We sell bedroom furniture that customers carry home in cartons and build themselves. We need a three-door wardrobe with drawers for couples who share one wall of a small bedroom.

1. Volume is 10,000 a year. Factory cost, packed, should be €140 or less.
2. Two people must be able to build it with a hammer and hand screwdrivers, apart from drilling the wall. Complete, it should weigh no more than 125 kg.
3. It may take up 1,500 mm of wall and reach 700 mm into the room, handles included. It must be possible to build and stand it up under a 2,300 mm ceiling.
4. Each person needs a separate hanging space for 15 kg of clothes on 450 mm hangers, with a 1,300 mm drop below the rail.
5. It needs shelves for hats and folded clothes, some of them adjustable. Each carries 15 kg and sags no more than 0.5% of its span.
6. It needs three drawers that carry 7 kg each and open at least 300 mm.
7. Each door, opened alone, must reach at least 90°. Customers must be able to line the doors up on an uneven floor. Handles must take a 100 N tug.
8. It must be safe around children. Tied to the wall over a skirting board up to 25 mm thick, it holds a 150 N forward pull at the top with the doors open. EN 14749 applies.
9. Bedroom floors get mopped and fronts get wiped. We want an oak look with plain grey, finished before it leaves the factory.
10. The maker is a furniture factory with machining, veneering, lacquering, upholstery and packing lines. Its suppliers cast, turn, weld, mould, stamp, bend and plate, cut glass, and sell catalogue hardware.

## Design

**Two hanging spaces and a shared middle**

Two people need separate rails, and both use the drawers. I divide the width into three equal bays: hanging left and right, shelves over drawers in the middle. Four 15 mm uprights and three 430 mm bays make 1,350 mm. The full 1,500 mm would give 480 mm bays but add over 7 kg of board.

Drawers in an end bay would also work, but the two sides would then need quite different drilling. With drawers in the middle, the sides are mirror images and one tall door pattern serves both ends.

The drawers could sit behind a third tall door, making all three doors alike. But a hinge on its plate stands 8 + 3 + 3.1 = 14.1 mm off the upright, and a drawer runner has only 12.5 mm. The boxes would need packers, and the user would open a door before every drawer. So the drawers get their own fronts, below a shorter door.

**Depth and height**

The carcass is 547 mm deep and 550 mm with its back. The rail sits 270 mm behind the front edge, so a 450 mm hanger has 48 mm to spare at the door and more at the back. The rail's underside is 1,592 mm above the floor and the bottom board's face is at 85 mm, which leaves a drop of 1,507 mm.

The carcass is built lying on its front. Its diagonal as it is raised is √(1,972² + 550²) = 2,047 mm, so it clears the ceiling with one-piece uprights.

**15 mm board against the weight limit**

I rate shelves and rails at 20 kg, above the 15 kg asked. A loose shelf is 427 mm long, 499 mm deep before banding and 15 mm thick. With a stiffness of 2,500 MPa it sags 5 × 200 × 427³ / (384 × 2,500 × 140,000) = 0.6 mm. The limit is 2.1 mm, so there is room for creep. Going to 18 mm would add a fifth to about 102 kg of panels, or 20 kg.

The board is MDF except in the two sides, and is bought with oak or grey foil on both faces. Painted fronts would add the cost of sanding and lacquering. MDF throughout would make an estimated 126 kg, 1 kg over the limit. Particleboard throughout would bring the wardrobe to an estimated 110 kg and cost less. I choose MDF for its fine core: the 8 mm edge bores leave only 3.5 mm above and below, and the drawer strips are grooved 5 mm deep in 12 mm. The two sides, 24 kg together in MDF, have no edge bores or grooves, so they are particleboard: that saves 24 × 16 / 126 = 3 kg and gives 123 kg.

**Joints that leave the outside plain**

Screws through the sides would be cheaper, but their heads would show. I use 15 mm cams with bolts, and 8 mm dowels beside them to locate the panels and carry shear. Their bores in the faces of the 15 mm boards are 12 mm deep and leave 3 mm. The deck over the drawers and both hat shelves are one pattern.

Three 3 mm backs, nailed on, keep the carcass square. Where they meet on the partitions, screwed clips hold both edges.

**Doors that clear their neighbours**

The tall doors are 1,900 × 434 mm with four cup hinges each. The centre door is 1,100 mm high with three. Hinges adjust 2 mm each way in height and sideways.

The door's edge band is rounded to 1.5 mm. Taking the hinge as one pivot, the back corner sweeps √(6² + 6.5²) + 1.5 = 10.35 mm, and the carcass edge is 11 mm away. The front corner swings 2.1 mm past the door's edge. A 3 mm gap between doors would vanish once they were adjusted toward each other, so I leave 11 mm. Every front then laps its uprights by 2 mm, and all eleven hinges take the same plate.

**Drawers on roller runners**

Ball-bearing runners with full travel cost more. Bought 450 mm roller runners give 340 mm, which is enough. The boxes are 405 mm wide, of 12 mm foil-wrapped MDF strip, with a 3 mm bottom in grooves. The front closes the box, so there is no separate front wall. I rate each drawer at 8 kg.

**Rails and handles**

The rail is stock 30 × 15 mm oval steel tube with a 1 mm wall, chrome plated. With 200 N at mid span, stress is 200 × 419 / 4 × 15 / 7,065 = 44 MPa, against a yield of 235 MPa. It snaps into moulded PA6 supports, so the customer needs no tool.

Six identical handles a wardrobe make 60,000 a year, which pays for a mould. They are plated ABS, with 18 mm behind the bar for fingers. A 100 N tug gives 100 × 118 / 4 / 106 = 28 MPa in the cored bar.

**Holding it to the wall**

Open doors move the weight forward, so two slotted steel angles tie the top to the wall. They slide to meet a wall up to 30 mm behind the backs, which clears the skirting. I size them for 200 N, or 100 N each: 100 × 43.75 / 34.9 = 125 MPa beside the slot, with the wall screw at its highest. All 150 N of the pull on one bracket would give 188 MPa, still under mild steel's 235 MPa. The slots on the top run with the pull, so the grip of their screws must be worked out.

**Making the panels**

Panels are sawn to size, edge banded and bored on a CNC router, with holes on a 32 mm grid. Fronts get 2 mm ABS band all round. Carcass boards get 1 mm on the front edge, and the feet of the sides and plinths get it against a mopped floor. Hinges, runners, cams, dowels, pins, brackets and screws are catalogue parts.

**Building it on the bedroom floor**

1. Screw bolts, hinge plates, runners and rail supports to the flat uprights.
2. Join bottom and plinths, then partitions and deck, then the top.
3. Add hat shelves and sides, and lock the cams.
4. With the carcass on its front, nail on the backs and fit the clips.
5. Raise it, then screw on the cornice, which overhangs the front by 30 mm. Tie it to the wall.
6. Fit rails, shelves, drawers and doors, and set the gaps.

**Check against the brief**

- **Cost:** not costed against €140 at 10,000 a year. Cartons that customers can carry are also to be worked out. Pre-finished board, shared patterns and roller runners keep the cost down.
- **Assembly by two people with hand tools:** the hinges' adjusting screws are slotted, so a screwdriver sets the doors sideways, where socket screws would take a 2 mm hex key. The rest is to be tested.
- **Weight:** not shown. The estimate, 126 − 3 = 123 kg with the particleboard sides, is too close to 125 kg to rely on. If weighing shows more than that, further panels must go to particleboard.
- **Wall width:** met with the doors shut, 1,350 mm. With both tall doors at 90° their handles span about 1,380 mm, but at the full 100° about 1,520 mm, so in a 1,500 mm niche they would touch the side walls. The limit is for a shut wardrobe: with carcass and wall gap, hinge pivot and door, any door at 90° reaches 580 + 11 + 427 = 1,018 mm from the wall, far past the 700 mm.
- **Reach into the room:** met with doors and drawers shut, 626 mm with the brackets fully out (46 mm of front and handle, 550 mm of carcass, 30 mm to the wall).
- **Ceiling:** met, 2,047 mm while raising and 2,027 mm standing, brackets included, under 2,300 mm.
- **Hanging:** drop met, 1,507 mm against 1,300 mm, and hanger width met, 450 mm in 550 mm. The rail's strength is met by calculation; the supports are to be tested.
- **Shelves:** sag met. At 15 kg, with Eurocode 5's creep factor of 2.25 for MDF, it is 0.6 × 15 / 20 × (1 + 2.25) = 1.5 mm against 2.1 mm. The pins and dowels that hold them are to be tested. Both loose shelves adjust.
- **Drawers:** travel met, 340 mm against 300 mm. Load to be tested: at 8 kg the thin bottom sags an estimated 5 to 7 mm.
- **Doors:** 100° by design, to be confirmed with the chosen hinge's drilling table. They adjust 2 mm each way; whether that is enough on an uneven floor is to be tested, and if not, levelling feet must be added.
- **Handle tug:** to be tested.
- **Wall tie and EN 14749:** to be tested. Wall screws and plugs depend on the wall.
- **Finish:** oak and grey met. Resistance to mopping is to be tested, as the joints aren't sealed.

Some weak spots stay open until the buyer has answered on them. The 11 mm door gaps show the partitions' edges. Beside each hinge cup only 4 mm remains to the door's edge, half of it band. A 100 N outward push on a side's front edge at mid height bows it an estimated 13 mm in MDF, and 13 × 2,500 / 1,600 = 20 mm in the particleboard used, taking its stiffness as 1,600 MPa. A rail lifts out at an estimated 20 N. Past 90°, the centre door leans over the right one, which clears it by only about 5 mm as it opens, before any adjustment. Unless the buyer agrees to the last three, the sides need a stiffening batten, the rail supports a deeper catch and the centre door a stop nearer 90°.

Open points:

- **Sides:** hold up release until a wardrobe with the lighter board is weighed.
- **Hinges:** hold up release until their drilling table is checked, as the doors are bored to suit them.
- **Weak spots:** hold up release until the buyer agrees to them or they are changed.
- **Costing, cartons, the grip of the brackets' screws and the tests listed above:** hold up release, the wall tie and EN 14749 first of all.

design.py (build123d, millimetres) builds the pieces and their assembly, and ends with product, the parts list, where each made piece names the folder of its shop programs. Its other words: bodies: what moves as one, the first standing still; joins: how the copies of a body hold; joints: a tree, each at 0 in the pose drawn; stops: copies that meet at the end of a range; order: each copy with the way it comes from, and how far; show: about six seconds of the product at work; carries: the load of its use; yearly: how many are made in a year; spec: the ratings, loads, sizes and flows of such a product. Part 1 of 2:

FILE: design.py
"""Flat-pack wardrobe: three doors, three drawers, four shelves and two clothes rails."""
from collections import defaultdict
from math import radians, tan

from build123d import *


# Carcass. Origin: on the floor, in the middle of the carcass's front edge.
WIDTH, DEPTH, HEIGHT = 1350, 547, 1972  # over the edge band, without backs and cornice
BOARD = 15
BAND, FRONT_BAND, CORNICE_BAND = 1, 2, 3  # ABS edge band; the boards are sawn smaller by it
BAND_LAND = 0.5  # a rounded band keeps this much flat beside the board
SHEET = 3
INNER = WIDTH - 2 * BOARD
BAY = (INNER - 2 * BOARD) / 3
BAY_PITCH = BAY + BOARD
PARTITION_X = BAY_PITCH / 2
PLINTH_H, PLINTH_Y = 70, 2
REAR_PLINTH_Y = 505
FLOOR_Z, CEILING_Z = PLINTH_H + BOARD, HEIGHT - BOARD
ROOM_H = CEILING_Z - FLOOR_Z
CORNICE_D, CORNICE_T, CORNICE_OUT = 120, 18, 30
CORNICE_SCREWS, CORNICE_PILOT_L = [(i * 600, 25) for i in (-1, 0, 1)], 15.5
DECK_Z, HAT_Z = 863, 1700  # the deck over the drawers and the hat shelves are fixed

# The backs are nailed to the rear edges; where two meet on a partition, screwed clips clamp both
BACK_IN, BACK_JOINT = 1, 5
BACK_H, BACK_MID_Z = HEIGHT - PLINTH_H - 2 * BACK_IN, (HEIGHT + PLINTH_H) / 2
BACK_W, CENTRE_BACK_W = WIDTH / 2 - BACK_IN - PARTITION_X - BACK_JOINT / 2, BAY_PITCH - BACK_JOINT
NAIL_D, NAIL_L, NAIL_HEAD_D, NAIL_HEAD_H = 1.6, 25, 4, 0.5
NAIL_X, NAIL_Z = (-170, 0, 170), [BACK_MID_Z + (i - 4.5) * 200 for i in range(10)]
CLIP_D, CLIP_T, CLIP_PILOT_L = 20, 3, 25
CLIP_Z = [BACK_MID_Z + i * 384 for i in range(-2, 3)]

# 32 mm cabinet system: 5 mm holes at 32 pitch, 37 behind the front edge
GRID, SET_BACK, SYSTEM_D, BLIND = 32, 37, 5, 12
ROW_Y = (SET_BACK, SET_BACK + 14 * GRID)
EURO_D, EURO_L, EURO_HEAD_D, EURO_HEAD_H, EURO_CLEAR_D = 6.3, 13, 8, 2, 6.5
SHELF_D, SHELF_PLAY, POCKET_W, POCKET_L = 500, 1.5, 6, 7
SHELF_Y = (sum(ROW_Y) - SHELF_D) / 2
CENTRE_PIN_Z = (1226, 1578)
PIN_L, PIN_IN, COLLAR_D, COLLAR_T = 16, 8, 8, 0.8
TIGHT = 0.08  # ribs of shelf pins and dowels over their holes, drawn smooth

# Knock-down fittings: 15 mm cam at 34 from the end, 8 x 30 dowel
CAM_D, CAM_BACK, CAM_BELOW, CAM_PLAY = 15, 34, 4.5, 0.2
BOLT_D, BOLT_THREAD_D, BOLT_THREAD_L = 6.8, 6, 11
BOLT_BORE, SNUG_BORE = 8, 7  # clear where dowels locate the panel, snug where the bolts do
NECK_D, BALL_R, RAMP_R, RAMP_OFF = 3.5, 3.25, 4.5, 1
DOWEL_D, DOWEL_L, DOWEL_IN, EDGE_BORE_L = 8, 30, 11, 20
CAM_Y = (ROW_Y[0] + GRID, ROW_Y[1] - GRID)
DOWEL_Y = (CAM_Y[0] + GRID, CAM_Y[1] - GRID)
PLINTH_END_Z = (PLINTH_H / 2 - GRID / 2, PLINTH_H / 2 + GRID / 2)
PLINTH_TOP_X = (-10 * GRID, 10 * GRID)
PLINTH_MID_Y = (PLINTH_Y + BOARD / 2, REAR_PLINTH_Y + BOARD / 2)
WOOD_D, PILOT_D, CLEAR_D, SINK_D = 3.5, 2.5, 4, 7.2

# Fronts. Each laps both of its uprights alike, and the partitions' edges show in the gaps.
DOOR_GAP, DRAWER_GAP = 11, 3
OVERLAY = (BOARD - DOOR_GAP) / 2
FRONT_W = BAY + 2 * OVERLAY
STAND_OFF = 3  # air behind the fronts, the height of a bumper
FRONT_Z, DOOR_H, DEEP_H, SHALLOW_H = 68, 1900, 317, 157
DRAWER_Z = [FRONT_Z + i * (DEEP_H + DRAWER_GAP) for i in range(3)]
CENTRE_Z = DRAWER_Z[2] + SHALLOW_H + DRAWER_GAP
CENTRE_H = FRONT_Z + DOOR_H - CENTRE_Z
DOOR_EDGE_X = 1.5 * FRONT_W + DOOR_GAP
BUMPER_D, BUMPER_IN, BUMPER_END = 10, 30, 7.5

# Bar handle on 128 centres
HANDLE_CC, HANDLE_L, HANDLE_W, HANDLE_H, HANDLE_BAR = 128, 138, 11, 28, 10
HANDLE_R, HANDLE_WALL, DRAFT = 1, 3, 1  # coring and draft
HANDLE_HOLE_D, HANDLE_HOLE_L, HANDLE_CLEAR_D, HANDLE_LEAD_L = 3.2, 25, 4.5, 11
HANDLE_IN, HANDLE_DROP = 22, 96
HANDLE_Z = FRONT_Z + DOOR_H / 2

# Slide-on cup hinge: 35 mm bore 4 from the door's edge, cup screws 52 / 5.5, cross plate at 37 / 32
CUP_D, CUP_H, CUP_EDGE, CUP_WALL, CUP_FLANGE = 35, 11.5, 4, 0.8, 3
CUP_SCREW_CC, CUP_SCREW_OFF, SHORT_PILOT_L = 52, 5.5, 13.5
CUP_IN = CUP_EDGE + CUP_D / 2
PIVOT_IN, PIVOT_DEEP, PIVOT_D, OPEN_ANGLE = 7.5, 8, 2.5, 100
PIVOT_Y = -STAND_OFF - PIVOT_DEEP
ARM_W, ARM_T, ARM_R, ARM_SEAT = 10, 3, 11.5, 2.5
PLATE_L, PLATE_T, PLATE_SET = 36, 2, 2  # slots set the door's height 2 each way
PLATE_H = ARM_SEAT + PIVOT_IN - OVERLAY
ADJUST_Y, ADJUST_L, ARM_AIR = 24, 6, 1.5  # a screw tilts the arm and sets the door sideways, 2 each way
TALL_HINGE_Z = [HANDLE_Z + i * GRID for i in (-26, -9, 9, 26)]
CENTRE_HINGE_Z = [TALL_HINGE_Z[-1] - i * 14 * GRID for i in (2, 1, 0)]

# Drawer boxes of foil-wrapped strip, on 450 roller runners with 12.5 of side room
BOX_T, BOX_L, BOX_UP, SIDE_ROOM = 12, 450, 23, 12.5
GROOVE_W, GROOVE_D, SHEET_PLAY = 3.5, 5, 0.5
BOX_W = BAY - 2 * SIDE_ROOM
DEEP_BOX_H, SHALLOW_BOX_H = 224, 100
BOX_BACK_Y, BOX_GROOVE_Z = 414, 15
BOX_FIX_LOW, BOX_FIX_TOP = 40, 22
RUNNER_L, RUNNER_T, STROKE = 450, 1.5, 340
CHANNEL_Z, CHANNEL_H, CHANNEL_W, CHANNEL_Y = 2, 26, 10.5, 54
WHEEL_X, WHEEL_W, FRONT_WHEEL_D, REAR_WHEEL_D, FRONT_WHEEL_Y = 4, 6, 20, 21.5, 14
BUMP_H = 1
RUNNER_FIX_Y = (SET_BACK, SET_BACK + 11 * GRID)
RUNNER_FIX_Z = CHANNEL_Z + CHANNEL_H / 2
SLIDER_FIX_Y, SLIDER_T = (80, 360), 2

# Clothes rail, 30 x 15 oval tube, and its supports
RAIL_H, RAIL_W, RAIL_WALL, RAIL_END = 30, 15, 1, 5.5
RAIL_Y, RAIL_Z = 270, 1600
SUPPORT_WALL, SUPPORT_H, SUPPORT_R, SUPPORT_LIP, SUPPORT_STRAP = 2.5, 15, 7.7, 20.5, 11
FINGER_Y, NUB_Y, NUB_R, NUB_CATCH = 5, 18, 1.5, 0.6  # two fingers snap over the tube
SUPPORT_FIX_Y = (4, 4 + GRID)

# Anti-tip brackets stand on the top, wall leg up, and slide out over a skirting board
BRACKET_L, BRACKET_LEG, BRACKET_W, BRACKET_T = 110, 55, 40, 2.5
BRACKET_REACH = 30  # they meet a wall up to 30 behind the backs, and are drawn half way out
WALL_Y = DEPTH + SHEET + BRACKET_REACH / 2
BRACKET_FIX_Y = (DEPTH - 2 * GRID, DEPTH - GRID)
WALL_SLOT_D, WALL_SLOT_Z, WALL_SET = 5.5, 40, 5
WASHER_D, WASHER_BORE, WASHER_T = 12, 6.4, 1.6

X, Y, Z = Vector(1, 0, 0), Vector(0, 1, 0), Vector(0, 0, 1)
LOW, UP = (Align.CENTER, Align.MIN, Align.MIN), (Align.CENTER, Align.CENTER, Align.MIN)
BOTH = (-1, 1)


def block(x0, x1, y0, y1, z0, z1, mode=Mode.ADD):
    with Locations(((x0 + x1) / 2, (y0 + y1) / 2, (z0 + z1) / 2)):
        Box(abs(x1 - x0), abs(y1 - y0), abs(z1 - z0), mode=mode)


def drill(axis, points, d, depth):
    """Flat-bottomed holes along an axis, from points on a face."""
    with Locations([Plane(p, z_dir=axis) for p in points]):
        Hole(d / 2, depth)


def countersink(normal, points, depth):
    """Clearance holes for countersunk wood screws."""
    with Locations([Plane(p, z_dir=normal) for p in points]):
        CounterSinkHole(CLEAR_D / 2, SINK_D / 2, depth, counter_sink_angle=90)


def bore_joint_face(axis, point):
    """Holes for two bolts and two dowels; point(y) lies on the face."""
    drill(axis, [point(y) for y in CAM_Y], SYSTEM_D, BLIND)
    drill(axis, [point(y) for y in DOWEL_Y], DOWEL_D, BLIND)


def bore_level_ends(length, cam_face_z):
    """Cam, bolt and dowel bores at both ends of a level panel."""
    drill(Z, [(s * (length / 2 - CAM_BACK), y, cam_face_z) for s in BOTH for y in CAM_Y], CAM_D, BOARD / 2 + CAM_BELOW)
    drill(X, [(s * length / 2, y, BOARD / 2) for s in BOTH for y in CAM_Y], BOLT_BORE, CAM_BACK)
    drill(X, [(s * length / 2, y, BOARD / 2) for s in BOTH for y in DOWEL_Y], DOWEL_D, EDGE_BORE_L)


def bore_hanging_bay(x, z0):
    """Holes for the hat shelf and the rail support, in a panel whose foot is at z0."""
    bore_joint_face(X, lambda y: (x, y, HAT_Z + BOARD / 2 - z0))
    drill(X, [(x, RAIL_Y, RAIL_Z + up - z0) for up in SUPPORT_FIX_Y], SYSTEM_D, BLIND)


def level_board(width, depth):
    block(-width / 2, width / 2, BAND, depth, 0, BOARD)


def box_fix_z(height):
    return BOX_FIX_LOW, height - BOX_FIX_TOP


def handed(part, hand):
    return part if hand < 0 else mirror(part, Plane.YZ)


# ---- Carcass. hand is -1 for the left piece and 1 for the right one. Origins lie on the banded edges.

def make_side(hand):
    """Origin: middle of the front edge's foot."""
    face = BOARD / 2
    with BuildPart() as side:
        block(-face, face, BAND, DEPTH, BAND, HEIGHT)
        for z in (PLINTH_H + BOARD / 2, CEILING_Z + BOARD / 2):
            bore_joint_face(X, lambda y: (face, y, z))
        drill(X, [(face, y, z) for y in PLINTH_MID_Y for z in PLINTH_END_Z], DOWEL_D, BLIND)
        drill(X, [(face, SET_BACK, z + s * GRID / 2) for z in TALL_HINGE_Z for s in BOTH], SYSTEM_D, BLIND)
        bore_hanging_bay(face, 0)
    return handed(side.part, hand)


def make_partition(hand):
    """Origin: middle of the front edge's foot. The right one carries the centre door."""
    face = BOARD / 2
    with BuildPart() as partition:
        block(-face, face, BAND, DEPTH, 0, ROOM_H)
        drill(X, [(-face, y, z) for y in CAM_Y for z in (CAM_BACK, ROOM_H - CAM_BACK)], CAM_D, face + CAM_BELOW)
        drill(Z, [(0, y, z) for y in CAM_Y for z in (0, ROOM_H)], BOLT_BORE, CAM_BACK)
        drill(Z, [(0, y, z) for y in DOWEL_Y for z in (0, ROOM_H)], DOWEL_D, EDGE_BORE_L)
        drill(Y, [(0, DEPTH, z - FLOOR_Z) for z in CLIP_Z], PILOT_D, CLIP_PILOT_L)
        bore_hanging_bay(-face, FLOOR_Z)
        bore_joint_face(X, lambda y: (face, y, DECK_Z + BOARD / 2 - FLOOR_Z))
        drill(X, [(face, y, z + i * GRID - FLOOR_Z) for y in ROW_Y for z in CENTRE_PIN_Z for i in range(-2, 3)], SYSTEM_D, PIN_IN + 1)
        drill(X, [(face, y, z + BOX_UP + RUNNER_FIX_Z - FLOOR_Z) for z in DRAWER_Z for y in RUNNER_FIX_Y], SYSTEM_D, BLIND)
        if hand > 0:
            drill(X, [(face, SET_BACK, z + s * GRID / 2 - FLOOR_Z) for z in CENTRE_HINGE_Z for s in BOTH], SYSTEM_D, BLIND)
    return handed(partition.part, hand)


def make_bottom():
    with BuildPart() as bottom:
        level_board(INNER, DEPTH)
        bore_level_ends(INNER, 0)
        for s in BOTH:
            bore_joint_face(Z, lambda y: (s * PARTITION_X, y, BOARD))
        drill(Z, [(x, y, 0) for x in PLINTH_TOP_X for y in PLINTH_MID_Y], DOWEL_D, BLIND)
    return bottom.part


def make_top():
    with BuildPart() as top:
        level_board(INNER, DEPTH)
        bore_level_ends(INNER, BOARD)
        for s in BOTH:
            bore_joint_face(Z, lambda y: (s * PARTITION_X, y, 0))
        countersink(-Z, [(x, y, 0) for x, y in CORNICE_SCREWS], BOARD)
        drill(Z, [(s * BAY_PITCH, y, BOARD) for s in BOTH for y in BRACKET_FIX_Y], SYSTEM_D, BLIND)
    return top.part


def make_deck():
    """The same board is the hat shelf, which ties a side to its partition."""
    with BuildPart() as deck:
        level_board(BAY, DEPTH)
        bore_level_ends(BAY, 0)
    return deck.part


def make_plinth():
    """The same board stands at the front and at the rear."""
    with BuildPart() as plinth:
        block(-INNER / 2, INNER / 2, -BOARD / 2, BOARD / 2, BAND, PLINTH_H)
        drill(X, [(s * INNER / 2, 0, z) for s in BOTH for z in PLINTH_END_Z], DOWEL_D, EDGE_BORE_L)
        drill(Z, [(x, 0, PLINTH_H) for x in PLINTH_TOP_X], DOWEL_D, EDGE_BORE_L)
    return plinth.part


def make_cornice():
    half = WIDTH / 2 - CORNICE_BAND
    with BuildPart() as cornice:
        block(-half, half, CORNICE_BAND, CORNICE_D, 0, CORNICE_T)
        drill(Z, [(x, y + CORNICE_OUT, 0) for x, y in CORNICE_SCREWS], PILOT_D, CORNICE_PILOT_L)
    return cornice.part


def make_back(width):
    with BuildPart() as back:
        Box(width, SHEET, BACK_H, align=LOW)
    return back.part


def make_shelf():
    """Four pockets drop over the pins, so that it can't be pulled off them."""
    half = BAY / 2 - SHELF_PLAY
    with BuildPart() as shelf:
        level_board(2 * half, SHELF_D)
        with BuildSketch():
            with Locations([(s * half, y - SHELF_Y) for s in BOTH for y in ROW_Y]):
                SlotCenterToCenter(2 * POCKET_L, POCKET_W)
        extrude(amount=SYSTEM_D / 2, mode=Mode.SUBTRACT)
    return shelf.part


def make_band(board, t, *edges):
    """Edge band on the board's edges that look these ways. Thick band is rounded off."""
    # Strips that meet at a corner are drawn as one
    box = board.bounding_box()
    low = sum((edge * t for edge in edges if sum(edge) < 0), box.min)
    high = sum((edge * t for edge in edges if sum(edge) > 0), box.max)
    with BuildPart() as band:
        block(low.X, high.X, low.Y, high.Y, low.Z, high.Z)
        if t > BAND:
            fillet(band.edges(), t - BAND_LAND)
        block(box.min.X, box.max.X, box.min.Y, box.max.Y, box.min.Z, box.max.Z, Mode.SUBTRACT)
    return band.part


def make_front_band(front):
    return make_band(front, FRONT_BAND, X, -X, Z, -Z)


# ---- Fronts. The back face lies at y = 0.

def make_door(height, hinge_z):
    """Origin: on the hinged edge, level with the middle of the handle."""
    with BuildPart() as door:
        block(FRONT_BAND, FRONT_W - FRONT_BAND, -BOARD, 0, DOOR_H / 2 - height + FRONT_BAND, DOOR_H / 2 - FRONT_BAND)
        drill(Y, [(CUP_IN, 0, z - HANDLE_Z) for z in hinge_z], CUP_D, BLIND)
        drill(Y, [(CUP_IN + CUP_SCREW_OFF, 0, z - HANDLE_Z + s * CUP_SCREW_CC / 2) for z in hinge_z for s in BOTH], PILOT_D, BLIND)
        drill(Y, [(FRONT_W - HANDLE_IN, 0, s * HANDLE_CC / 2) for s in BOTH], HANDLE_CLEAR_D, BOARD)
    return door.part


def make_tall_door():
    """Turned upside down, the left door is the right one."""
    return make_door(DOOR_H, TALL_HINGE_Z)


def make_centre_door():
    return mirror(make_door(CENTRE_H, CENTRE_HINGE_Z), Plane.YZ)


def make_drawer_front(height, box_height, handle_z):
    with BuildPart() as front:
        block(FRONT_BAND - FRONT_W / 2, FRONT_W / 2 - FRONT_BAND, -BOARD, 0, FRONT_BAND, height - FRONT_BAND)
        with BuildSketch(Plane.XZ):
            with Locations((0, BOX_UP + BOX_GROOVE_Z + GROOVE_W / 2)):
                SlotOverall(BOX_W - BOX_T + GROOVE_D, GROOVE_W)
        extrude(amount=GROOVE_D, mode=Mode.SUBTRACT)
        drill(Y, [(s * (BOX_W - BOX_T) / 2, 0, BOX_UP + z) for s in BOTH for z in box_fix_z(box_height)], SYSTEM_D, BLIND)
        drill(Y, [(s * HANDLE_CC / 2, 0, handle_z) for s in BOTH], HANDLE_CLEAR_D, BOARD)
    return front.part


def make_deep_front():
    return make_drawer_front(DEEP_H, DEEP_BOX_H, DEEP_H - HANDLE_DROP)


def make_shallow_front():
    return make_drawer_front(SHALLOW_H, SHALLOW_BOX_H, SHALLOW_H / 2)


def make_handle():
    """Stands on its feet at z = 0; the bar is cored out from behind."""
    parting = HANDLE_H - HANDLE_R
    span = 2 * HANDLE_CC - HANDLE_L
    with BuildPart() as handle:
        with BuildSketch(Plane.XY.offset(parting)) as outline:
            RectangleRounded(HANDLE_L, HANDLE_W, 1.5 * HANDLE_R)
        extrude(amount=-parting, taper=DRAFT)
        extrude(outline.sketch, amount=HANDLE_R, taper=3 * DRAFT)
        fillet(handle.edges().group_by(Axis.Z)[-1], 0.8 * HANDLE_R)
        with BuildSketch(Plane.XZ) as grip:
            Trapezoid(span + 1, HANDLE_H - HANDLE_BAR, 90 - DRAFT, align=(Align.CENTER, Align.MIN))
            fillet(grip.vertices().group_by(Axis.Y)[-1], HANDLE_R)
        extrude(amount=HANDLE_W, both=True, mode=Mode.SUBTRACT)
        with BuildSketch(Plane.XY.offset(HANDLE_H - HANDLE_BAR - 2 * HANDLE_R)):
            RectangleRounded(span, HANDLE_W - 2 * HANDLE_WALL + 0.5, HANDLE_R)
        extrude(amount=HANDLE_BAR - HANDLE_WALL + 2 * HANDLE_R, taper=DRAFT, mode=Mode.SUBTRACT)
        # A wide lead, then the screw's pilot
        for z, top, d in ((0, HANDLE_LEAD_L, HANDLE_CLEAR_D), (HANDLE_LEAD_L, HANDLE_HOLE_L, HANDLE_HOLE_D)):
            with BuildSketch(Plane.XY.offset(z)):
                with GridLocations(HANDLE_CC, 0, 2, 1):
                    Circle(d / 2)
            extrude(amount=top - z, taper=DRAFT / 2, mode=Mode.SUBTRACT)
    return handle.part


# ---- Drawer boxes

def make_drawer_side(height, hand):
    """Origin: foot of the outer face's front edge."""
    mid, fix = BOX_T / 2, box_fix_z(height)
    with BuildPart() as side:
        block(0, BOX_T, 0, BOX_L, 0, height)
        block(BOX_T - GROOVE_D, BOX_T, 0, BOX_L, BOX_GROOVE_Z, BOX_GROOVE_Z + GROOVE_W, Mode.SUBTRACT)
        drill(X, [(BOX_T, CAM_BACK, z) for z in fix], CAM_D, cam_height(BOX_T))
        drill(Y, [(mid, 0, z) for z in fix], SNUG_BORE, CAM_BACK)
        countersink(-X, [(0, BOX_BACK_Y + mid, z) for z in fix], BOX_T)
        drill(Z, [(mid, y + STAND_OFF, 0) for y in SLIDER_FIX_Y], PILOT_D, SHORT_PILOT_L)
    return handed(side.part, hand)


def make_drawer_back(height):
    half = BOX_W / 2 - BOX_T
    with BuildPart() as back:
        Box(2 * half, BOX_T, height, align=LOW)
        block(-half, half, 0, GROOVE_D, BOX_GROOVE_Z, BOX_GROOVE_Z + GROOVE_W, Mode.SUBTRACT)
        drill(X, [(s * half, BOX_T / 2, z) for s in BOTH for z in box_fix_z(height)], PILOT_D, EDGE_BORE_L)
    return back.part


def make_drawer_bottom():
    reach = 2 * (GROOVE_D - SHEET_PLAY)
    with BuildPart() as bottom:
        Box(BOX_W - 2 * BOX_T + reach, BOX_BACK_Y + reach, SHEET, align=UP)
    return bottom.part


# ---- Clothes rail

def make_rail():
    with BuildPart() as rail:
        with BuildSketch(Plane.YZ):
            SlotOverall(RAIL_H, RAIL_W, rotation=90)
            SlotOverall(RAIL_H - 2 * RAIL_WALL, RAIL_W - 2 * RAIL_WALL, rotation=90, mode=Mode.SUBTRACT)
        extrude(amount=BAY / 2 - RAIL_END, both=True)
    return rail.part

def make_rail_support():
    """Lies on its back at z = 0, open toward +y; the origin is the centre of the cradle."""
    outer, top = SUPPORT_R + SUPPORT_WALL + 0.3, SUPPORT_FIX_Y[1]
    with BuildPart() as support:
        with BuildSketch():
            with Locations((0, -outer)):
                wall = Rectangle(2 * outer, outer + SUPPORT_LIP, align=(Align.CENTER, Align.MIN))
            fillet(wall.vertices().group_by(Axis.Y)[0], outer - 0.5)
        extrude(amount=SUPPORT_H, taper=DRAFT)
        with BuildSketch():
            SlotCenterPoint((0, top / 2), (0, top), 2 * SUPPORT_R)
        extrude(amount=SUPPORT_H, taper=-DRAFT, mode=Mode.SUBTRACT)
        # The floor ends where the fingers begin; a strap runs on between them to the upper screw
        with BuildSketch():
            Circle(outer - 1)
            with Locations((0, FINGER_Y)):
                Rectangle(2 * outer, outer, align=(Align.CENTER, Align.MIN), mode=Mode.SUBTRACT)
            SlotCenterPoint((0, top / 2), (0, top), SUPPORT_STRAP)
        extrude(amount=SUPPORT_WALL)
        fillet(support.edges().filter_by_position(Axis.Z, SUPPORT_WALL - 0.1, SUPPORT_WALL + 0.1)
               .filter_by(lambda e: e.center().Y < FINGER_Y - 1), SUPPORT_WALL * 0.4)
        with Locations([(s * (RAIL_W / 2 - NUB_CATCH + NUB_R), NUB_Y) for s in BOTH]):
            Cone(NUB_R, NUB_R - SUPPORT_H * tan(radians(DRAFT)), SUPPORT_H, align=UP)
        drill(Z, [(0, y, 0) for y in SUPPORT_FIX_Y], EURO_CLEAR_D, SUPPORT_WALL)
    return support.part

# ---- Bought fittings

def cam_height(board):
    return min(board / 2 + CAM_BELOW, board - 2.5)


def make_cam(board):
    """Locked; the bolt comes along +x at z = 0. Half a turn back, the gate faces the bolt."""
    face, slit = board / 2, NECK_D / 2 + 0.1
    foot = face - cam_height(board) + CAM_PLAY
    with BuildPart() as cam:
        with BuildSketch(Plane.XY.offset(foot)):
            Circle((CAM_D - CAM_PLAY) / 2)
        extrude(amount=face - foot)
        with BuildSketch(Plane.XY.offset(foot)):
            with Locations((RAMP_OFF, 0)):
                Circle(RAMP_R)
            Rectangle(CAM_D, SNUG_BORE, align=(Align.MIN, Align.CENTER))
        extrude(amount=BALL_R + 0.2 - foot, mode=Mode.SUBTRACT)
        block(-CAM_D, CAM_D, -BALL_R, CAM_D, -slit, slit, Mode.SUBTRACT)
        with BuildSketch(Plane.XY.offset(face)):
            Rectangle(8, 1.2)
            Rectangle(1.2, 8)
        extrude(amount=-1.5, mode=Mode.SUBTRACT)
    return cam.part


def make_bolt():
    """The thread points to -x from the shoulder; the ball head lies on the cam's ramp."""
    seat = (BALL_R ** 2 - (NECK_D / 2 + 0.1) ** 2) ** 0.5
    ball_x = CAM_BACK + RAMP_OFF - RAMP_R + seat
    along = dict(rotation=(0, 90, 0), align=UP)
    with BuildPart() as bolt:
        Cylinder(BOLT_D / 2, CAM_BACK - CAM_D / 2 - 1, **along)
        Cylinder(NECK_D / 2, ball_x, **along)
        with Locations((-BOLT_THREAD_L, 0, 0)):
            Cylinder(BOLT_THREAD_D / 2, BOLT_THREAD_L, **along)
        with Locations((ball_x, 0, 0)):
            Sphere(BALL_R)
    return bolt.part


def make_dowel():
    with BuildPart() as dowel:
        with Locations((DOWEL_L / 2 - DOWEL_IN, 0, 0)):
            Cylinder((DOWEL_D + TIGHT) / 2, DOWEL_L, rotation=(0, 90, 0))
        chamfer(dowel.edges().filter_by(GeomType.CIRCLE), 1)
    return dowel.part


def make_pin():
    """The ribbed peg points to -z; the shelf's end keeps the collar against the upright."""
    with BuildPart() as pin:
        Cylinder(SYSTEM_D / 2, PIN_L - PIN_IN, align=UP)
        Cylinder((SYSTEM_D + TIGHT) / 2, PIN_IN, rotation=(180, 0, 0), align=UP)
        chamfer(pin.edges().sort_by(Axis.Z)[0], 0.5)
        Cylinder(COLLAR_D / 2, COLLAR_T, align=UP)
    return pin.part


def make_screw(d, length, head_d, head_h, point):
    """Pan head on z = 0 with a cross recess; the shank points to -z."""
    with BuildPart() as screw:
        with BuildSketch(Plane.XZ) as half:
            Polygon((0, head_h), (0, -length), (d / 2 - 0.4 * point, -length), (d / 2, point - length), (d / 2, 0),
                    (head_d / 2, 0), (head_d / 2, head_h), align=None)
            fillet(half.vertices().group_by(Axis.Y)[-1].sort_by(Axis.X)[-1], head_h / 2)
        revolve(axis=Axis.Z)
        with BuildSketch(Plane.XY.offset(head_h)):
            Rectangle(head_d / 2, 1)
            Rectangle(1, head_d / 2)
        extrude(amount=-head_h / 2, mode=Mode.SUBTRACT)
    return screw.part


def make_wood_screw(length):
    # The cross recess is left out
    r = WOOD_D / 2
    with BuildPart() as screw:
        with BuildSketch(Plane.XZ):
            Polygon((0, 0), (0, -length), (0.15, -length), (r, 4.2 - length), (r, -r), (WOOD_D, 0), align=None)
        revolve(axis=Axis.Z)
    return screw.part


def make_set_screw():
    with BuildPart() as screw:
        Cylinder(2, ADJUST_L, rotation=(180, 0, 0), align=UP)
        chamfer(screw.edges().sort_by(Axis.Z)[0], 0.45)
        with BuildSketch():
            Rectangle(5, 0.6)
        extrude(amount=-1.4, mode=Mode.SUBTRACT)
    return screw.part


def make_nail():
    with BuildPart() as nail:
        Cylinder(NAIL_D / 2, NAIL_L, rotation=(180, 0, 0), align=UP)
        chamfer(nail.edges().sort_by(Axis.Z)[0], NAIL_D / 3)
        Cylinder(NAIL_HEAD_D / 2, NAIL_HEAD_H, align=UP)
    return nail.part


def make_back_clip():
    with BuildPart() as clip:
        Cylinder(CLIP_D / 2, CLIP_T, align=UP)
        countersink(Z, [(0, 0, CLIP_T)], CLIP_T)
    return clip.part


def make_washer():
    with BuildPart() as washer:
        Cylinder(WASHER_D / 2, WASHER_T, align=UP)
        Hole(WASHER_BORE / 2)
    return washer.part


def make_bumper():
    with BuildPart() as bumper:
        Cone(BUMPER_D / 2 - 0.8, BUMPER_D / 2, STAND_OFF, align=(Align.CENTER, Align.CENTER, Align.MAX))
    return bumper.part


def make_hinge_cup():
    """Origin on the pivot, the door along +x. Fully open, the pocket's rim meets the arm."""
    # The closing spring inside the cup is left out
    centre, wall = CUP_IN - PIVOT_IN, 2.45
    floor, gap = PIVOT_DEEP - CUP_H + CUP_WALL, ARM_W / 2 + 0.1
    back = Plane.XZ.offset(-PIVOT_DEEP)
    screws = [(centre + CUP_SCREW_OFF, s * CUP_SCREW_CC / 2) for s in BOTH]
    with BuildPart() as cup:
        with BuildSketch(back):
            with Locations((centre, 0)):
                Circle(CUP_D / 2 - 0.1)
        extrude(amount=CUP_H)
        with BuildSketch(back):
            with Locations((centre + CUP_SCREW_OFF, 0)):
                SlotCenterToCenter(CUP_SCREW_CC, 14, rotation=90)
        extrude(amount=-CUP_FLANGE)
        block(-wall, centre, floor, CUP_H, -gap, gap, Mode.SUBTRACT)
        block(wall + 1, 2 * centre, floor, CUP_H, -ARM_W, ARM_W, Mode.SUBTRACT)
        Cylinder(PIVOT_D / 2, 2 * gap)
        countersink(Y, [(x, PIVOT_DEEP + CUP_FLANGE, z) for x, z in screws], CUP_FLANGE)
    return cup.part


def make_hinge_arm():
    """A neck round the door's edge, then a channel over the plate; its fork slides under the clamp screw."""
    clamp_y = SET_BACK - PIVOT_Y
    start, end, gap = clamp_y - PLATE_L / 2, clamp_y + PLATE_L / 2 + 2, ARM_W / 2 + 0.1
    with BuildPart() as arm:
        with BuildSketch():
            Circle(ARM_R + ARM_T)
            Circle(ARM_R, mode=Mode.SUBTRACT)
            with Locations((ARM_SEAT, 1 - ARM_T)):
                Rectangle(CUP_D, CUP_D, align=Align.MIN, mode=Mode.INTERSECT)
            with Locations((0, 1 - ARM_T)):
                Rectangle(ARM_R + 1, ARM_T, align=Align.MIN)
            with Locations((ARM_SEAT, ARM_R)):
                Rectangle(ARM_T, start - ARM_R, align=Align.MIN)
            Circle(PIVOT_D / 2 + 1)
            Circle(PIVOT_D / 2 + 0.04, mode=Mode.SUBTRACT)
        extrude(amount=ARM_W / 2, both=True)
        block(-ARM_SEAT, ARM_SEAT + ARM_T, start, end, -gap - PLATE_T, gap + PLATE_T)
        block(-ARM_SEAT, ARM_SEAT, start, end, -gap, gap, Mode.SUBTRACT)
        with BuildSketch(Plane.YZ.offset(ARM_SEAT)):
            SlotCenterPoint((end, 0), (clamp_y - 3, 0), 4.3)
        extrude(amount=ARM_T, mode=Mode.SUBTRACT)
        drill(X, [(ARM_SEAT, ADJUST_Y - PIVOT_Y, 0)], 4, ARM_T)
    return arm.part


def make_hinge_plate():
    """Cross plate on z = 0, screwed at 32 centres along y. The arm is clamped between its adjusting screw and the ridge."""
    with BuildPart() as plate:
        with BuildSketch():
            SlotCenterToCenter(GRID, 16, rotation=90)
            with GridLocations(0, GRID, 1, 2):
                SlotCenterToCenter(2 * PLATE_SET, EURO_CLEAR_D, rotation=90, mode=Mode.SUBTRACT)
        extrude(amount=PLATE_T)
        Box(PLATE_L, ARM_W, PLATE_H, align=UP)
        block(-PLATE_L, PLATE_L / 2 - ARM_T, -ARM_W, ARM_W, PLATE_H - ARM_AIR, PLATE_H, Mode.SUBTRACT)
        drill(Z, [(0, 0, 0)], 4, PLATE_H)
    return plate.part


def make_runner(hand):
    """Cabinet member: x = 0 on the partition, z = 0 level with the box's underside."""
    # The ramp at the rear that draws the drawer shut is left flat, and the rollers are drawn fast
    t, low, high = RUNNER_T, CHANNEL_Z, CHANNEL_Z + CHANNEL_H
    with BuildPart() as runner:
        block(0, CHANNEL_W, 0, RUNNER_L, low, high)
        block(t, CHANNEL_W, 0, RUNNER_L - t, low + t, high - t, Mode.SUBTRACT)
        block(t, CHANNEL_W, 0, CHANNEL_Y, low + t, high, Mode.SUBTRACT)
        block(t, CHANNEL_W, 0, 2 * FRONT_WHEEL_Y, low, high, Mode.SUBTRACT)
        with BuildSketch(Plane.YZ.offset(WHEEL_X)) as wheel:
            with Locations((FRONT_WHEEL_Y, FRONT_WHEEL_D / 2)):
                Circle(FRONT_WHEEL_D / 2)
        extrude(amount=WHEEL_W)
        extrude(offset(wheel.sketch, -WHEEL_W, mode=Mode.PRIVATE), amount=t - WHEEL_X)
        drill(X, [(0, y, RUNNER_FIX_Z) for y in RUNNER_FIX_Y], EURO_CLEAR_D, t)
    return handed(runner.part, hand)


def make_slider(hand):
    """Drawer member: it rides on the front roller, and a bump meets that roller at full stroke."""
    t, track, web = RUNNER_T, FRONT_WHEEL_D, SIDE_ROOM - RUNNER_T
    wheel_y = RUNNER_L - t - REAR_WHEEL_D / 2
    bump_y = FRONT_WHEEL_Y + STROKE + (BUMP_H * (FRONT_WHEEL_D - BUMP_H)) ** 0.5
    with BuildPart() as slider:
        block(web, SIDE_ROOM, 0, RUNNER_L - t, -SLIDER_T, track + t)
        block(web, SIDE_ROOM + BOX_T, 0, RUNNER_L - t, -SLIDER_T, 0)
        block(WHEEL_X, SIDE_ROOM, 0, wheel_y - REAR_WHEEL_D, track, track + t)
        block(WHEEL_X, web, bump_y, bump_y + 5, track - BUMP_H, track)
        with BuildSketch(Plane.YZ.offset(WHEEL_X)) as wheel:
            with Locations((wheel_y, CHANNEL_Z + t + REAR_WHEEL_D / 2)):
                Circle(REAR_WHEEL_D / 2)
        extrude(amount=WHEEL_W)
        extrude(offset(wheel.sketch, -WHEEL_W, mode=Mode.PRIVATE), amount=web - WHEEL_X)
        countersink(-Z, [(SIDE_ROOM + BOX_T / 2, y, -SLIDER_T) for y in SLIDER_FIX_Y], SLIDER_T)
    return handed(slider.part, hand)


def make_bracket():
    """Origin: its outer corner, where the wall meets the level of the top."""
    t, (front, rear) = BRACKET_T, BRACKET_FIX_Y
    with BuildPart() as bracket:
        with BuildSketch(Plane.YZ) as angle:
            Polygon((0, 0), (0, BRACKET_LEG), (-t, BRACKET_LEG), (-t, t), (-BRACKET_L, t), (-BRACKET_L, 0), align=None)
            fillet(angle.vertices().sort_by_distance((-t, t))[0], t)
            fillet(angle.vertices().sort_by_distance((0, 0))[0], 2 * t)
        extrude(amount=BRACKET_W / 2, both=True)
        with BuildSketch():
            with Locations((0, (front + rear) / 2 - WALL_Y)):
                SlotCenterToCenter(rear - front + BRACKET_REACH, EURO_CLEAR_D, rotation=90)
        extrude(amount=t, mode=Mode.SUBTRACT)
        with BuildSketch(Plane.XZ):
            with Locations((0, WALL_SLOT_Z)):
                SlotCenterToCenter(2 * WALL_SET, WALL_SLOT_D, rotation=90)
        extrude(amount=t, mode=Mode.SUBTRACT)
    return bracket.part


# ---- Where each copy goes, what holds it, and in which order

places, joins, stops, joints, bodies = defaultdict(list), [], [], [], {"carcass": []}
HAND = {-1: "Left", 1: "Right"}
OUT = -Y * (DEPTH + 100)


def place(name, location):
    places[name].append(location)
    return f"{name}-{len(places[name])}"


def on_face(name, point, normal, x_dir=None):
    return place(name, Plane(origin=point, x_dir=x_dir, z_dir=normal).location)


def put(copies, *moves):
    """One step of assembly; the moves lead from the place outward."""
    copies = [copies] if isinstance(copies, str) else copies
    return {"put": copies, "path": list(moves)} if moves else {"put": copies}


def group(name, steps, *moves):
    """Built aside, then put in as one."""
    return [{"group": name, "steps": steps}, put("@" + name, *moves)]


def copies_in(steps):
    return [c for s in steps for c in (copies_in(s["steps"]) if "group" in s else s["put"]) if c[0] != "@"]


def banded(name, band, location, way):
    """A board, and the steps that glue its edge band on from that way."""
    # The factory rolls the band on with hot melt, between sawing and boring; here it follows the boring
    board, strip = place(name, location), place(band, location)
    joins.append([strip, board, "glue"])
    return board, [put(board), put(strip, way * 20)]


def screws(name, points, normal, *then):
    return put([on_face(name, p, normal) for p in points], normal * 40, *then)


def dowels(points, into, edge_panel, face_panel):
    """Dowels on a seam; into points into the panel whose edge is bored."""
    copies = [place("Dowel", Plane(p, x_dir=into, z_dir=Y).location) for p in points]
    # A light push fit that only locates and carries shear: blind holes trap the dowel, the cams close the seam
    joins.extend([c, panel, "press"] for c in copies for panel in (edge_panel, face_panel))
    return put(copies, -into * 40)


def cams(name, points, into, face, *then):
    """The step that screws in the bolts of a seam, and the steps that lock its cams."""
    bolts, locks = [], []
    for p in points:
        centre = Vector(p) + into * CAM_BACK
        bolts.append(on_face("Cam bolt", p, face, into))
        cam = on_face(name, centre, face, into)
        locks.append(put(cam, face * 30, *then) | {"turn": {"at": centre, "axis": face, "angle": 180}})
    return put(bolts, into * 40), locks


def seam(point, into, face, edge_panel, face_panel, *then):
    """A carcass joint of two dowels and two cams: the steps for dowels, bolts and cams."""
    return dowels([point(y) for y in DOWEL_Y], into, edge_panel, face_panel), \
        *cams("Cam", [point(y) for y in CAM_Y], into, face, *then)


def fit_hinge_plates(x, inward, heights):
    return [put([on_face("Hinge plate", (x, SET_BACK, z), inward, Y) for z in heights], inward * 40),
            screws("Euro screw", [Vector(x, SET_BACK, z + s * GRID / 2) + inward * PLATE_T for z in heights for s in BOTH], inward),
            screws("Clamp screw", [Vector(x, SET_BACK, z) + inward * (PLATE_H + ARM_T) for z in heights], inward)]


def fit_rail_support(x, inward):
    return [put(on_face("Rail support", (x, RAIL_Y, RAIL_Z), inward, Z.cross(inward)), inward * 40),
            screws("Euro screw", [Vector(x, RAIL_Y, RAIL_Z + up) + inward * SUPPORT_WALL for up in SUPPORT_FIX_Y], inward)]


def fit_handle(x, z, along):
    back = Vector(x, -STAND_OFF, z)
    return [put(on_face("Handle", back - Y * BOARD, -Y, along), -Y * 40),
            screws("Handle screw", [back + along * (s * HANDLE_CC / 2) for s in BOTH], Y)]


def fit_shelf(z):
    (shelf, board), steps = banded("Shelf", "Shelf band", Pos(0, SHELF_Y, z), -Y), []
    for s in BOTH:
        pins = [on_face("Shelf pin", (s * BAY / 2, y, z), -X * s) for y in ROW_Y]
        # The pins are pushed in and moved by hand; the shelf traps them
        joins.extend(j for pin in pins for j in ([pin, f"{HAND[s]} partition-1", "press"], [shelf, pin, "rests"]))
        steps.append(put(pins, -X * s * 30, OUT))
    return steps + group(shelf, board, Z * 5, OUT)


def fit_rail(hand, supports):
    sink = SUPPORT_R + RAIL_END * tan(radians(DRAFT))
    rail = place("Clothes rail", Pos(hand * BAY_PITCH, RAIL_Y, RAIL_Z - sink + RAIL_H / 2))
    joins.extend([rail, support, "snap"] for support in supports)
    return [put(rail, Z * 45, OUT)]


def fit_backs():
    """Laid on after the sides, they pull the carcass square and keep it so."""
    foot, rear, outer_x = PLINTH_H + BACK_IN, DEPTH + SHEET, WIDTH / 2 - BACK_IN - BACK_W / 2
    backs = [place("Centre back", Pos(0, DEPTH, foot)), *[place("Back", Pos(s * outer_x, DEPTH, foot)) for s in BOTH]]
    nails = [(s * (WIDTH - BOARD) / 2, rear, z) for s in BOTH for z in NAIL_Z]
    nails += [(bay * BAY_PITCH + x, rear, z + BOARD / 2)
              for bay in (-1, 0, 1) for z in (PLINTH_H, HAT_Z if bay else DECK_Z, CEILING_Z) for x in NAIL_X]
    clips = [Vector(s * PARTITION_X, rear, z) for s in BOTH for z in CLIP_Z]
    return [put(backs, Y * 40), put([on_face("Nail", p, Y) for p in nails], Y * 40),
            put([on_face("Back clip", p, Y) for p in clips], Y * 40), screws("Long screw", [p + Y * CLIP_T for p in clips], Y)]


def fit_brackets():
    seats = [Vector(s * BAY_PITCH, y, HEIGHT + BRACKET_T) for s in BOTH for y in BRACKET_FIX_Y]
    return [put([place("Anti-tip bracket", Pos(s * BAY_PITCH, WALL_Y, HEIGHT)) for s in BOTH], Z * 40),
            put([on_face("Washer", p, Z) for p in seats], Z * 60), screws("Euro screw", [p + Z * WASHER_T for p in seats], Z)]


def build_carcass():
    bottom, base = banded("Bottom", "Long band", Pos(0, 0, PLINTH_H), -Y)
    top, roof = banded("Top", "Long band", Pos(0, 0, CEILING_Z), -Y)
    deck, core = banded("Deck", "Deck band", Pos(0, 0, DECK_Z), -Y)
    plinths, sides, foot_locks, head_locks, rails = [], [], [], [], []
    for y in PLINTH_MID_Y:
        plinth, board = banded("Plinth", "Plinth band", Pos(0, y, 0), -Z)
        base += group(plinth, [*board, dowels([(x, y, PLINTH_H) for x in PLINTH_TOP_X], -Z, plinth, bottom)], -Z * 100)
        plinths.append(plinth)
    for hand in BOTH:
        inward, x_mid, x_side = -X * hand, hand * PARTITION_X, hand * INNER / 2
        x_bay = x_mid + hand * BOARD / 2
        partition, fitted = banded(f"{HAND[hand]} partition", "Partition band", Pos(x_mid, 0, FLOOR_Z), -Y)
        hat, hat_steps = banded("Hat shelf", "Deck band", Pos(hand * BAY_PITCH, 0, HAT_Z), -Y)

        # Partition: joined to deck, hat shelf, bottom and top
        pegs, bolts, locks = seam(lambda y: (hand * BAY / 2, y, DECK_Z + BOARD / 2), inward, -Z, deck, partition, OUT)
        hat_pegs, hat_bolts, hat_locks = seam(lambda y: (x_bay, y, HAT_Z + BOARD / 2), -inward, -Z, hat, partition, OUT)
        hat_steps.append(hat_pegs)
        fitted += [bolts, hat_bolts, *fit_rail_support(x_bay, -inward)]
        for z, into, panel, steps, later in ((FLOOR_Z, Z, bottom, base, foot_locks), (CEILING_Z, -Z, top, roof, head_locks)):
            end_pegs, end_bolts, end_locks = seam(lambda y: (x_mid, y, z), into, -inward, partition, panel, OUT)
            fitted.append(end_pegs)
            steps.append(end_bolts)
            later += end_locks
        seats = [Vector(hand * BAY / 2, 0, z + BOX_UP) for z in DRAWER_Z]
        fitted += [put([place(f"{HAND[hand]} runner", Pos(p)) for p in seats], inward * 40),
                   screws("Euro screw", [p + inward * RUNNER_T + (0, y, RUNNER_FIX_Z) for p in seats for y in RUNNER_FIX_Y], inward)]
        if hand > 0:
            fitted += fit_hinge_plates(BAY / 2, inward, CENTRE_HINGE_Z)
        core += [pegs, *group(partition, fitted, -inward * 100), *locks]

        # Side: joined to bottom, hat shelf, top and both plinths
        side, fitted = banded(f"{HAND[hand]} side", "Side band", Pos(x_side + hand * BOARD / 2, 0, 0), -Y - Z)
        fitted += [*fit_rail_support(x_side, inward), *fit_hinge_plates(x_side, inward, TALL_HINGE_Z)]
        side_locks = []
        for z, face, panel, steps, out in ((PLINTH_H, -Z, bottom, base, -Z * 100), (HAT_Z, -Z, hat, hat_steps, OUT),
                                           (CEILING_Z, Z, top, roof, Z * 100)):
            pegs, bolts, locks = seam(lambda y: (x_side, y, z + BOARD / 2), inward, face, panel, side, out)
            steps.append(pegs)
            fitted.append(bolts)
            side_locks += locks
        base += [dowels([(x_side, y, z) for z in PLINTH_END_Z], inward, plinth, side) for plinth, y in zip(plinths, PLINTH_MID_Y)]
        sides += [*group(hat, hat_steps, -inward * 100, OUT), *hat_locks, *group(side, fitted, -inward * 100), *side_locks]
        rails += fit_rail(hand, [f"Rail support-{len(places['Rail support']) - i}" for i in (0, 1)])

    cornice = [*group(*banded("Cornice", "Cornice band", Pos(0, -CORNICE_OUT, HEIGHT), Z), Z * 40),
               screws("Long screw", [(x, y, CEILING_Z) for x, y in CORNICE_SCREWS], -Z, OUT)]
    return [*base, *group("core", core, Z * 100), *foot_locks, *group("roof", roof, Z * 100), *head_locks,
            *sides, *fit_backs(), *cornice, *fit_brackets(), *rails]

def build_drawer(name, z, kind, box_h, handle_z):
    z0, fix = z + BOX_UP, box_fix_z(box_h)
    floor = place("Drawer bottom", Pos(0, BOX_BACK_Y / 2 - STAND_OFF, z0 + BOX_GROOVE_Z))
    box = [put(place(f"{kind} drawer back", Pos(0, BOX_BACK_Y - STAND_OFF, z0)))]
    _, front = banded(f"{kind} front", f"{kind} front band", Pos(0, -STAND_OFF, z), Y)
    front += fit_handle(0, z + handle_z, X)
    locks = []
    for hand in BOTH:
        x_out, x_mid = hand * BOX_W / 2, hand * (BOX_W - BOX_T) / 2
        slider = place(f"{HAND[hand]} slider", Pos(hand * BAY / 2, 0, z0))
        box += [put(place(f"{kind} drawer side {HAND[hand].lower()}", Pos(x_out, -STAND_OFF, z0)), X * hand * 40),
                screws("Long screw", [(x_out, BOX_BACK_Y + BOX_T / 2 - STAND_OFF, z0 + up) for up in fix], X * hand),
                put(slider, X * hand * 40),
                screws("Short screw", [(x_mid, y, z0 - SLIDER_T) for y in SLIDER_FIX_Y], -Z)]
        bolts, side_locks = cams("Drawer cam", [(x_mid, -STAND_OFF, z0 + up) for up in fix], Y, -X * hand, Z * DEEP_H)
        front.append(bolts)
        locks += side_locks
    box += [put(floor, -Y * BOX_L), *group(name + " front", front, -Y * 60), *locks]
    bodies[name] = copies_in(box)
    # The range ends at the runners' stops; lifted over them, the drawer comes right out
    joints.append({"name": name, "type": "slide", "on": "carcass", "moves": name, "at": [0, 0, z0], "axis": -Y, "range": [0, STROKE]})
    stops.extend({"joint": name, "at": at, "between": [slider, slider.replace("slider", "runner")]} for at in (0, STROKE))
    # It is lifted over the bump, and again over the front rollers
    return group(name, box, -Y * (STROKE - 5), Z * 1.2, -Y * 63, Z * 18, -Y * 150)

def build_door(name, kind, hand, edge_x, foot_z, hinge_z, turn=0):
    """hand: the side that it hinges on."""
    door, steps = banded(kind, kind + " band", Pos(edge_x, -STAND_OFF, HANDLE_Z) * Rot(0, turn, 0), Y)
    inward, pivot_x = -X * hand, edge_x - hand * PIVOT_IN
    seats = [Plane((pivot_x, PIVOT_Y, z), inward, -Z * hand).location for z in hinge_z]
    cups, arms = ([place(part, seat) for seat in seats] for part in ("Hinge cup", "Hinge arm"))
    bumpers = [on_face("Bumper", (edge_x - hand * (FRONT_W - BUMPER_IN), -STAND_OFF, z), -Y)
               for z in (foot_z + BUMPER_END, FRONT_Z + DOOR_H - BUMPER_END)]
    joins.extend([bumper, door, "glue"] for bumper in bumpers)
    flange = [(edge_x - hand * (CUP_IN + CUP_SCREW_OFF), CUP_FLANGE - STAND_OFF, z + s * CUP_SCREW_CC / 2) for z in hinge_z for s in BOTH]
    adjusters = screws("Adjusting screw", [(pivot_x - hand * (ARM_SEAT - ARM_AIR + ADJUST_L), ADJUST_Y, z) for z in hinge_z], inward)
    steps += [*[put(list(hinge), Y * 40) for hinge in zip(cups, arms)], adjusters, screws("Short screw", flange, Y),
              *fit_handle(edge_x - hand * (FRONT_W - HANDLE_IN), HANDLE_Z, Z), put(bumpers, Y * 20)]
    bodies[name] = [c for c in copies_in(steps) if c not in arms + adjusters["put"]]
    # The hinge's own spring holds the door shut; further open, only friction keeps it
    joints.append({"name": name, "type": "hinge", "on": "carcass", "moves": name, "at": [pivot_x, PIVOT_Y, hinge_z[0]],
                   "axis": Z * hand, "range": [0, OPEN_ANGLE], "holds_by": [cups[0], arms[0]]})
    stops.extend([{"joint": name, "at": 0, "between": [bumpers[1], "Top-1"]},
                  {"joint": name, "at": OPEN_ANGLE, "between": [cups[0], arms[0]]}])
    # A door is really hung open, and its clamp screws are tightened after the forks slide under them
    return group(name, steps, -Y * 120)


# The carcass is really built lying face down, then raised and tied to the wall before it is filled
order = [
    *build_carcass(),
    *[step for z in CENTRE_PIN_Z for step in fit_shelf(z)],
    *build_drawer("bottom drawer", DRAWER_Z[0], "Deep", DEEP_BOX_H, DEEP_H - HANDLE_DROP),
    *build_drawer("middle drawer", DRAWER_Z[1], "Deep", DEEP_BOX_H, DEEP_H - HANDLE_DROP),
    *build_drawer("top drawer", DRAWER_Z[2], "Shallow", SHALLOW_BOX_H, SHALLOW_H / 2),
    *build_door("left door", "Tall door", -1, -DOOR_EDGE_X, FRONT_Z, TALL_HINGE_Z),
    *build_door("centre door", "Centre door", 1, FRONT_W / 2, CENTRE_Z, CENTRE_HINGE_Z),
    *build_door("right door", "Tall door", 1, DOOR_EDGE_X, FRONT_Z, TALL_HINGE_Z, turn=180),
]


def each(name, piece):
    return [location * piece for location in places[name]]


if __name__ == "__main__":
    assembly = Compound(children=[
        *each("Left side", make_side(-1)),  # Left side
        *each("Right side", make_side(1)),  # Right side
        *each("Left partition", make_partition(-1)),  # Left partition
        *each("Right partition", make_partition(1)),  # Right partition
        *each("Bottom", make_bottom()),  # Bottom
        *each("Top", make_top()),  # Top
        *each("Deck", make_deck()),  # Deck
        *each("Hat shelf", make_deck()),  # Hat shelf
        *each("Plinth", make_plinth()),  # Plinth
        *each("Cornice", make_cornice()),  # Cornice
        *each("Back", make_back(BACK_W)),  # Back
        *each("Centre back", make_back(CENTRE_BACK_W)),  # Centre back
        *each("Shelf", make_shelf()),  # Shelf
        *each("Tall door", make_tall_door()),  # Tall door
        *each("Centre door", make_centre_door()),  # Centre door
        *each("Deep front", make_deep_front()),  # Deep front
        *each("Shallow front", make_shallow_front()),  # Shallow front
        *each("Deep drawer side left", make_drawer_side(DEEP_BOX_H, -1)),  # Deep drawer side left
        *each("Deep drawer side right", make_drawer_side(DEEP_BOX_H, 1)),  # Deep drawer side right
        *each("Shallow drawer side left", make_drawer_side(SHALLOW_BOX_H, -1)),  # Shallow drawer side left
        *each("Shallow drawer side right", make_drawer_side(SHALLOW_BOX_H, 1)),  # Shallow drawer side right
        *each("Deep drawer back", make_drawer_back(DEEP_BOX_H)),  # Deep drawer back
        *each("Shallow drawer back", make_drawer_back(SHALLOW_BOX_H)),  # Shallow drawer back
        *each("Drawer bottom", make_drawer_bottom()),  # Drawer bottom
        *each("Handle", make_handle()),  # Handle
        *each("Clothes rail", make_rail()),  # Clothes rail
        *each("Rail support", make_rail_support()),  # Rail support
        *each("Side band", make_band(make_side(-1), BAND, -Y, -Z)),  # Side band
        *each("Partition band", make_band(make_partition(-1), BAND, -Y)),  # Partition band
        *each("Long band", make_band(make_top(), BAND, -Y)),  # Long band
        *each("Deck band", make_band(make_deck(), BAND, -Y)),  # Deck band
        *each("Shelf band", make_band(make_shelf(), BAND, -Y)),  # Shelf band
        *each("Plinth band", make_band(make_plinth(), BAND, -Z)),  # Plinth band
        *each("Cornice band", make_band(make_cornice(), CORNICE_BAND, X, -X, -Y)),  # Cornice band
        *each("Tall door band", make_front_band(make_tall_door())),  # Tall door band
        *each("Centre door band", make_front_band(make_centre_door())),  # Centre door band
        *each("Deep front band", make_front_band(make_deep_front())),  # Deep front band
        *each("Shallow front band", make_front_band(make_shallow_front())),  # Shallow front band
        *each("Hinge cup", make_hinge_cup()),  # Hinge cup
        *each("Hinge arm", make_hinge_arm()),  # Hinge arm
        *each("Hinge plate", make_hinge_plate()),  # Hinge plate
        *each("Left runner", make_runner(-1)),  # Left runner
        *each("Right runner", make_runner(1)),  # Right runner
        *each("Left slider", make_slider(-1)),  # Left slider
        *each("Right slider", make_slider(1)),  # Right slider
        *each("Cam", make_cam(BOARD)),  # Cam
        *each("Drawer cam", make_cam(BOX_T)),  # Drawer cam
        *each("Cam bolt", make_bolt()),  # Cam bolt
        *each("Dowel", make_dowel()),  # Dowel
        *each("Shelf pin", make_pin()),  # Shelf pin
        *each("Bumper", make_bumper()),  # Bumper
        *each("Anti-tip bracket", make_bracket()),  # Anti-tip bracket
        *each("Washer", make_washer()),  # Washer
        *each("Back clip", make_back_clip()),  # Back clip
        *each("Nail", make_nail()),  # Nail
        *each("Adjusting screw", make_set_screw()),  # Adjusting screw
        *each("Euro screw", make_screw(EURO_D, EURO_L, EURO_HEAD_D, EURO_HEAD_H, 1.5)),  # Euro screw
        *each("Handle screw", make_screw(3.9, 38, 7.4, 3.2, 3.1)),  # Handle screw
        *each("Clamp screw", make_screw(4, 10, 8, 3.1, 0.5)),  # Clamp screw
        *each("Short screw", make_wood_screw(15)),  # Short screw
        *each("Long screw", make_wood_screw(30)),  # Long screw
    ])

GREY, STEEL = "#b9babd plastic", "zinc steel"  # the board is bought with its grey or oak foil on both faces
RATINGS = {"Shelf": 200, "Hat shelf": 200, "Clothes rail": 200, "Drawer bottom": 80}  # newtons on each copy
BOARDS = ["Left side", "Right side", "Left partition", "Right partition", "Bottom", "Top", "Deck", "Plinth", "Cornice", "Back",
          "Centre back", "Shelf", "Tall door", "Centre door", "Deep front", "Shallow front", "Deep drawer side left",
          "Deep drawer side right", "Shallow drawer side left", "Shallow drawer side right", "Deep drawer back",
          "Shallow drawer back", "Drawer bottom"]
BANDS = {**dict.fromkeys(("Side", "Partition", "Long", "Deck", "Shelf", "Plinth"), BAND), "Cornice": CORNICE_BAND,
         **dict.fromkeys(("Tall door", "Centre door", "Deep front", "Shallow front"), FRONT_BAND)}
HINGE = "self-closing cup hinge 35 mm, 100 degrees, slide-on"


def decor(name):
    return GREY if name in ("Centre door", "Deep front") else "oak"


def bought(name, material="steel", finish=STEEL, **more):
    return {"bought": name, "material": material, "finish": finish, **more}


def thread(d, pitch, start, end, male=True):
    return [{"male": male, "d": d, "pitch": pitch, "from": start, "to": end}]


product = {
    "name": "Three-door wardrobe with three drawers",
    "yearly": 10000,
